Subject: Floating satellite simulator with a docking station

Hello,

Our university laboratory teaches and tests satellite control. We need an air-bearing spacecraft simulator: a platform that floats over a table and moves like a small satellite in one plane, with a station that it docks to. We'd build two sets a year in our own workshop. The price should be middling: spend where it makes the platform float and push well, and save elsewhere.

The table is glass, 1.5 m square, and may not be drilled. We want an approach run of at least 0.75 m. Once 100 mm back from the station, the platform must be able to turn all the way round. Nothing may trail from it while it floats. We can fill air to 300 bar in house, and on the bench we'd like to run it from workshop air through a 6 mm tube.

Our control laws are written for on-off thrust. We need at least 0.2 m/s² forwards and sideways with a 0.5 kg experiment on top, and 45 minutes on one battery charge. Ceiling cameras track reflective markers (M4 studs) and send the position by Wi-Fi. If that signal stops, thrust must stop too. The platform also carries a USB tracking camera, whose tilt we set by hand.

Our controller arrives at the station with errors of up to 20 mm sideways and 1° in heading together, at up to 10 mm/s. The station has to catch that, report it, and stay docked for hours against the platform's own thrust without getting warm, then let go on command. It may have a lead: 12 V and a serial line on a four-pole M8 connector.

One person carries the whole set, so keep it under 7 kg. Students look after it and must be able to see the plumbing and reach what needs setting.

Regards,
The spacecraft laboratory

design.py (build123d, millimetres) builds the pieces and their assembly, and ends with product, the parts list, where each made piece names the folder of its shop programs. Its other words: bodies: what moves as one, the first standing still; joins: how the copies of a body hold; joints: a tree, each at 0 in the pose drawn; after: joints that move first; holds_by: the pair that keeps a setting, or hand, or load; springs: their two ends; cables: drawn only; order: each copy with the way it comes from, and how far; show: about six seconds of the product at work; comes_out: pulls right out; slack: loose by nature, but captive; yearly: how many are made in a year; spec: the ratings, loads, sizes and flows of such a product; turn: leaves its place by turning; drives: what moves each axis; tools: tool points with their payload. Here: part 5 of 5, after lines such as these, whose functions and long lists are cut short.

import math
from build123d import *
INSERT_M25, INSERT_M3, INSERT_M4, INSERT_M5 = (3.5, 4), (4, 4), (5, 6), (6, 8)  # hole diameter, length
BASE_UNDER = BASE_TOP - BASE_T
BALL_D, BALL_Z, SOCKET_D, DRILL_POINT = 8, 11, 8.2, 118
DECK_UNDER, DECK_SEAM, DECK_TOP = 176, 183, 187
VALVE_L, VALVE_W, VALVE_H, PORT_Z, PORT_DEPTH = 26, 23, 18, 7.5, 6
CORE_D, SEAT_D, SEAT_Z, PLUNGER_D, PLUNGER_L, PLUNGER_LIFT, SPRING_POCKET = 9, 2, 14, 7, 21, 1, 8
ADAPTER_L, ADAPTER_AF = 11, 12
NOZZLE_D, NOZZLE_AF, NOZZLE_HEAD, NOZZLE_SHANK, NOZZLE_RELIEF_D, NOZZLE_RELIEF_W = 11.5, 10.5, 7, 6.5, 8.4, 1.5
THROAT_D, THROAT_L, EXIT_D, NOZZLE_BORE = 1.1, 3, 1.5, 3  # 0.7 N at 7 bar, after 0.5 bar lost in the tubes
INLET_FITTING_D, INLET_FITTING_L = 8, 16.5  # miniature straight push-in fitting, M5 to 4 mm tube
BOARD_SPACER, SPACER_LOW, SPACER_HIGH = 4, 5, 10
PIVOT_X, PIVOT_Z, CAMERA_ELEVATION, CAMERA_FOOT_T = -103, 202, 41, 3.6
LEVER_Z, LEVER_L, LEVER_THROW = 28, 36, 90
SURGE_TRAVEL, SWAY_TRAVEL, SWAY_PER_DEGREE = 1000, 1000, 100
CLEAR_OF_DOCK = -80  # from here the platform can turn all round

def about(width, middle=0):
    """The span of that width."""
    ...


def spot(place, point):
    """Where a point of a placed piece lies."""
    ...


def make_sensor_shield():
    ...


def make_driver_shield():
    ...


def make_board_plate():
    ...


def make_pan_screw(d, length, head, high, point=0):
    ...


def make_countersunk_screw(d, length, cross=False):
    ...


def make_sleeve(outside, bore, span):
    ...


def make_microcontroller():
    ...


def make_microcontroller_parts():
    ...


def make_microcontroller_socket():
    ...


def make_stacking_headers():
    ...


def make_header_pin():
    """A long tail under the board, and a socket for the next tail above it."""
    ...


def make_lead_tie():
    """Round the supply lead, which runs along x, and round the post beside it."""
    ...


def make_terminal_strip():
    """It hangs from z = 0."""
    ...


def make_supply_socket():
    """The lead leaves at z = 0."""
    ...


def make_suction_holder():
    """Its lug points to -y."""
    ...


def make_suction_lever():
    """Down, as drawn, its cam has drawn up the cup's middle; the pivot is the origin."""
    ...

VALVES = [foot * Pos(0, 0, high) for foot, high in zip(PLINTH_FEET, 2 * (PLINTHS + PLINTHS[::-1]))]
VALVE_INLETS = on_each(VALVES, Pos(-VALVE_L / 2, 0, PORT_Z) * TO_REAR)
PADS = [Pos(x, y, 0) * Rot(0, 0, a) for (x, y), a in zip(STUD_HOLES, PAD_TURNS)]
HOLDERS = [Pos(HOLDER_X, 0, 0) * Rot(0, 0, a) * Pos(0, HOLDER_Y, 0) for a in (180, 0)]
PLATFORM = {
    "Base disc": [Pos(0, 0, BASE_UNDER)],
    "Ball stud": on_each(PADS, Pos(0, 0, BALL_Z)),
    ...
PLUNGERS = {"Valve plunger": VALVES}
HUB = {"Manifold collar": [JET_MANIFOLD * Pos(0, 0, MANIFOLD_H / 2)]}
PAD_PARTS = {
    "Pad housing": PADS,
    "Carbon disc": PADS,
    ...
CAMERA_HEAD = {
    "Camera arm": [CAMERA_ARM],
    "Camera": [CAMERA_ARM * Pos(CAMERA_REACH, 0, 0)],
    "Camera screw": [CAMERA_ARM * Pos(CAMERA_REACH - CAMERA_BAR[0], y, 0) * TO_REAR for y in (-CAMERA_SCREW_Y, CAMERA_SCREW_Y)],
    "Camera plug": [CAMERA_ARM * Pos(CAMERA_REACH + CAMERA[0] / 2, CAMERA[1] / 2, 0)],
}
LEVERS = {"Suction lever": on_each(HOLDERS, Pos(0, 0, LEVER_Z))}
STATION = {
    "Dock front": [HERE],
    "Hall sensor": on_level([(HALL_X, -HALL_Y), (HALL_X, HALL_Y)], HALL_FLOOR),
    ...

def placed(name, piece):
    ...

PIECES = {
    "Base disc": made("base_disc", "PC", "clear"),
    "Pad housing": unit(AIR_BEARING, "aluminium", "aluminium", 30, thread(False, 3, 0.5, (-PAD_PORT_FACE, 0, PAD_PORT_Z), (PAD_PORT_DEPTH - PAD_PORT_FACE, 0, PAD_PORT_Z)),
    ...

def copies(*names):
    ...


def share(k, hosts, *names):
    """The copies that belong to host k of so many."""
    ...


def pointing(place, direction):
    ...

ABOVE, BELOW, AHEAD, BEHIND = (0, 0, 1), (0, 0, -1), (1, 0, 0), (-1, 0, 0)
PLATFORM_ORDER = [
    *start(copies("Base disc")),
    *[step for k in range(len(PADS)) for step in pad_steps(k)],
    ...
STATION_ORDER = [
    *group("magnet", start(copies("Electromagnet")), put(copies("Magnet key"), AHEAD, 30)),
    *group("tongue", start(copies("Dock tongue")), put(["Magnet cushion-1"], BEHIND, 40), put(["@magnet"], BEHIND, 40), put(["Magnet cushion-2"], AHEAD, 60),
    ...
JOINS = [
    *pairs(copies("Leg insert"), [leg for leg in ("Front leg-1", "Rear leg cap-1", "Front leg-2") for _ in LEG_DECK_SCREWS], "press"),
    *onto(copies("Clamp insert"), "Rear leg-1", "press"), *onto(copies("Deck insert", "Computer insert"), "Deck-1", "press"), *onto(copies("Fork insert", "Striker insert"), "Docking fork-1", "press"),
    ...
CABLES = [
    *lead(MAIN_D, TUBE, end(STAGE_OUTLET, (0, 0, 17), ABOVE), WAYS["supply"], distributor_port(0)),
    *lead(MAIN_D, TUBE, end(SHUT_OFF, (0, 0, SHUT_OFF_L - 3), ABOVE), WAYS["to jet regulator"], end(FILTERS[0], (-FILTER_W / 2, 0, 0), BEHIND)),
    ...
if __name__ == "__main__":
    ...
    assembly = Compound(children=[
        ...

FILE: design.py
        *placed("Suction holder", make_suction_holder()),  # Suction holder
        *placed("Suction lever", make_suction_lever()),  # Suction lever
        *placed("Holder screw", make_pan_screw(4, 16, 8, 3.1)),  # Holder screw
        *placed("Board plate", make_board_plate()),  # Board plate
        *placed("Plate insert", make_sleeve(INSERT_M4[0], 4, (-INSERT_M4[1], 0))),  # Plate insert
        *placed("Plate screw", make_countersunk_screw(4, 16, cross=True)),  # Plate screw
        *placed("Terminal strip", make_terminal_strip()),  # Terminal strip
        *placed("Strip screw", make_pan_screw(2.2, 13, 4.2, 1.8, 1.8)),  # Strip screw
        *placed("Lead tie", make_lead_tie()),  # Lead tie
        *placed("Supply socket", make_supply_socket()),  # Supply socket
        *placed("Stack spacer", make_sleeve(5, 2.7, (0, SPACER_LOW))),  # Stack spacer
        *placed("Stack screw", make_pan_screw(2.2, 13, 4.2, 1.8, 1.8)),  # Stack screw
        *placed("Dock microcontroller", make_microcontroller()),  # Dock microcontroller
        *placed("Dock microcontroller parts", make_microcontroller_parts()),  # Dock microcontroller parts
        *placed("Dock microcontroller USB socket", make_microcontroller_socket()),  # Dock microcontroller USB socket
        *placed("Sensor shield", make_sensor_shield()),  # Sensor shield
        *placed("Sensor shield headers", make_stacking_headers()),  # Sensor shield headers
        *placed("Sensor shield pin", make_header_pin()),  # Sensor shield pin
        *placed("Driver shield", make_driver_shield()),  # Driver shield
        *placed("Driver shield headers", make_stacking_headers()),  # Driver shield headers
        *placed("Driver shield pin", make_header_pin()),  # Driver shield pin
    ])

JETS = [f"jet {k + 1}" for k in range(len(VALVES))]
BACKWARD, FORWARD, LEFT, RIGHT, ANTICLOCKWISE, CLOCKWISE = (1, 8), (4, 5), (6, 7), (2, 3), (1, 3, 5, 7), (2, 4, 6, 8)  # the jets that push each way
PAD_BALLS = [spot(pad, (0, 0, BALL_Z)) for pad in PADS]
SPRING_FLOOR = SEAT_Z + PLUNGER_L - SPRING_POCKET


def pose(surge, sway, heading):
    swing = -sway / SWAY_PER_DEGREE
    return {"float.slide": surge, "float.turn": swing, "yaw": heading - swing}


def firing(*jets):
    return {name: PLUNGER_LIFT * (k + 1 in jets) for k, name in enumerate(JETS)}


product = {
    "name": "Planar air-bearing spacecraft simulator robot with its docking station",
    "yearly": 2,
    "pieces": PIECES,

    "bodies": {
        "station": copies(*STATION),
        **{f"lever {k + 1}": [copy] for k, copy in enumerate(copies(*LEVERS))},
        "centre": copies(*HUB),
        "platform": copies(*PLATFORM),
        "camera": copies(*CAMERA_HEAD),
        **{f"pad {k + 1}": share(k, len(PADS), *PAD_PARTS) for k in range(len(PADS))},
        **{f"plunger {k + 1}": [copy] for k, copy in enumerate(copies(*PLUNGERS))},
    },
    "joins": JOINS,
    # The air film leaves the platform free in surge, sway and yaw; nothing guides it, and no piece of the station moves with it.
    # Its centre, marked by the collar that turns freely on its axis, has surge as a slide and sway as a flat arc, 100 mm to the degree
    "joints": [
        {"name": "float", "type": "turn-slide", "on": "station", "moves": "centre", "at": (round(SWAY_PER_DEGREE / math.radians(1)), 0, 0), "axis": AHEAD, "about": ABOVE,
         "range": {"slide": (-SURGE_TRAVEL, 0), "turn": about(SWAY_TRAVEL / SWAY_PER_DEGREE)}, "after": {"float.slide": CLEAR_OF_DOCK}, "comes_out": True, "holds_by": "load"},
        {"name": "yaw", "type": "hinge", "on": "centre", "moves": "platform", "at": (0, 0, BASE_UNDER), "axis": ABOVE, "after": {"float.slide": CLEAR_OF_DOCK}, "holds_by": "load"},
        *[{"name": f"suction lever {k + 1}", "type": "hinge", "on": "station", "moves": f"lever {k + 1}", "at": spot(holder, (0, 0, LEVER_Z)), "axis": pointing(holder, AHEAD),
           "range": (0, LEVER_THROW), "holds_by": [f"Suction holder-{k + 1}", f"Suction lever-{k + 1}"]} for k, holder in enumerate(HOLDERS)],
        {"name": "camera tilt", "type": "hinge", "on": "platform", "moves": "camera", "at": (PIVOT_X, 0, PIVOT_Z), "axis": (0, 1, 0), "range": (-59, 68), "holds_by": ["Camera foot-1", "Camera arm-1"]},
        *[{"name": f"pad swivel {k + 1}", "type": "ball", "on": "platform", "moves": f"pad {k + 1}", "at": ball, "axis": ABOVE, "range": (-3, 3), "slack": True} for k, ball in enumerate(PAD_BALLS)],
        *[{"name": name, "type": "slide", "on": "platform", "moves": f"plunger {k + 1}", "at": spot(VALVES[k], (0, 0, SEAT_Z + PLUNGER_L / 2)), "axis": ABOVE, "range": (0, PLUNGER_LIFT)} for k, name in enumerate(JETS)],
    ],
    "springs": [{"copy": f"Valve spring-{k + 1}", "from": [f"plunger {k + 1}", spot(valve, (0, 0, SPRING_FLOOR))], "to": ["platform", spot(valve, (0, 0, SEAT_Z + PLUNGER_L + PLUNGER_LIFT))]}
                for k, valve in enumerate(VALVES)],
    # The controller works the eight valves, and their jets push the platform: 0.7 N each, so 1.4 N in surge or sway and 0.4 N m in yaw.
    "drives": [{"joint": name, "by": [f"Valve body-{k + 1}", f"Valve plunger-{k + 1}"], "rated": 8, "peak": 8, "speed": 100} for k, name in enumerate(JETS)],
    "tools": [{"on": "Deck cover-1", "at": (0, 0, DECK_TOP), "payload_kg": 0.5}],
    "cables": CABLES,
    "order": [*PLATFORM_ORDER, *STATION_ORDER],
    "show": [
        {"move": {**pose(-240, 0, 0), **firing(*BACKWARD)}, "seconds": 1.9},
        {"move": {**pose(-240, 160, 90), **firing(*LEFT, *ANTICLOCKWISE)}, "seconds": 1.8},
        {"move": {**pose(-240, 0, 0), **firing(*RIGHT, *CLOCKWISE)}, "seconds": 1.8},
        {"move": {**pose(-40, 0, 0), **firing(*FORWARD)}, "seconds": 1.8},
        {"move": {**pose(0, 0, 0), **firing()}, "seconds": 1},
    ],
    "spec": {
        "grams": 5500,  # 4.4 kg without docking gear; estimates of 0.3 kg for fork, camera and radio, and of 0.8 kg for the station
        "volts": 14.8,
        "watts": 20,
        "run_hours": 0.75,
        "flows": [{"of": "air", "bar": 7, "in": spot(VALVE_INLETS[0], (0, 0, INLET_FITTING_L - 2)), "out": spot(VALVES[0], (VALVE_L / 2 + ADAPTER_L + NOZZLE_HEAD - 0.8, 0, PORT_Z)),
                   "open": {JETS[0]: PLUNGER_LIFT}, "shut": {JETS[0]: 0}, "bore": THROAT_D}],
        "mates": [["Nozzle-1", "G1/8"]],
    },
}
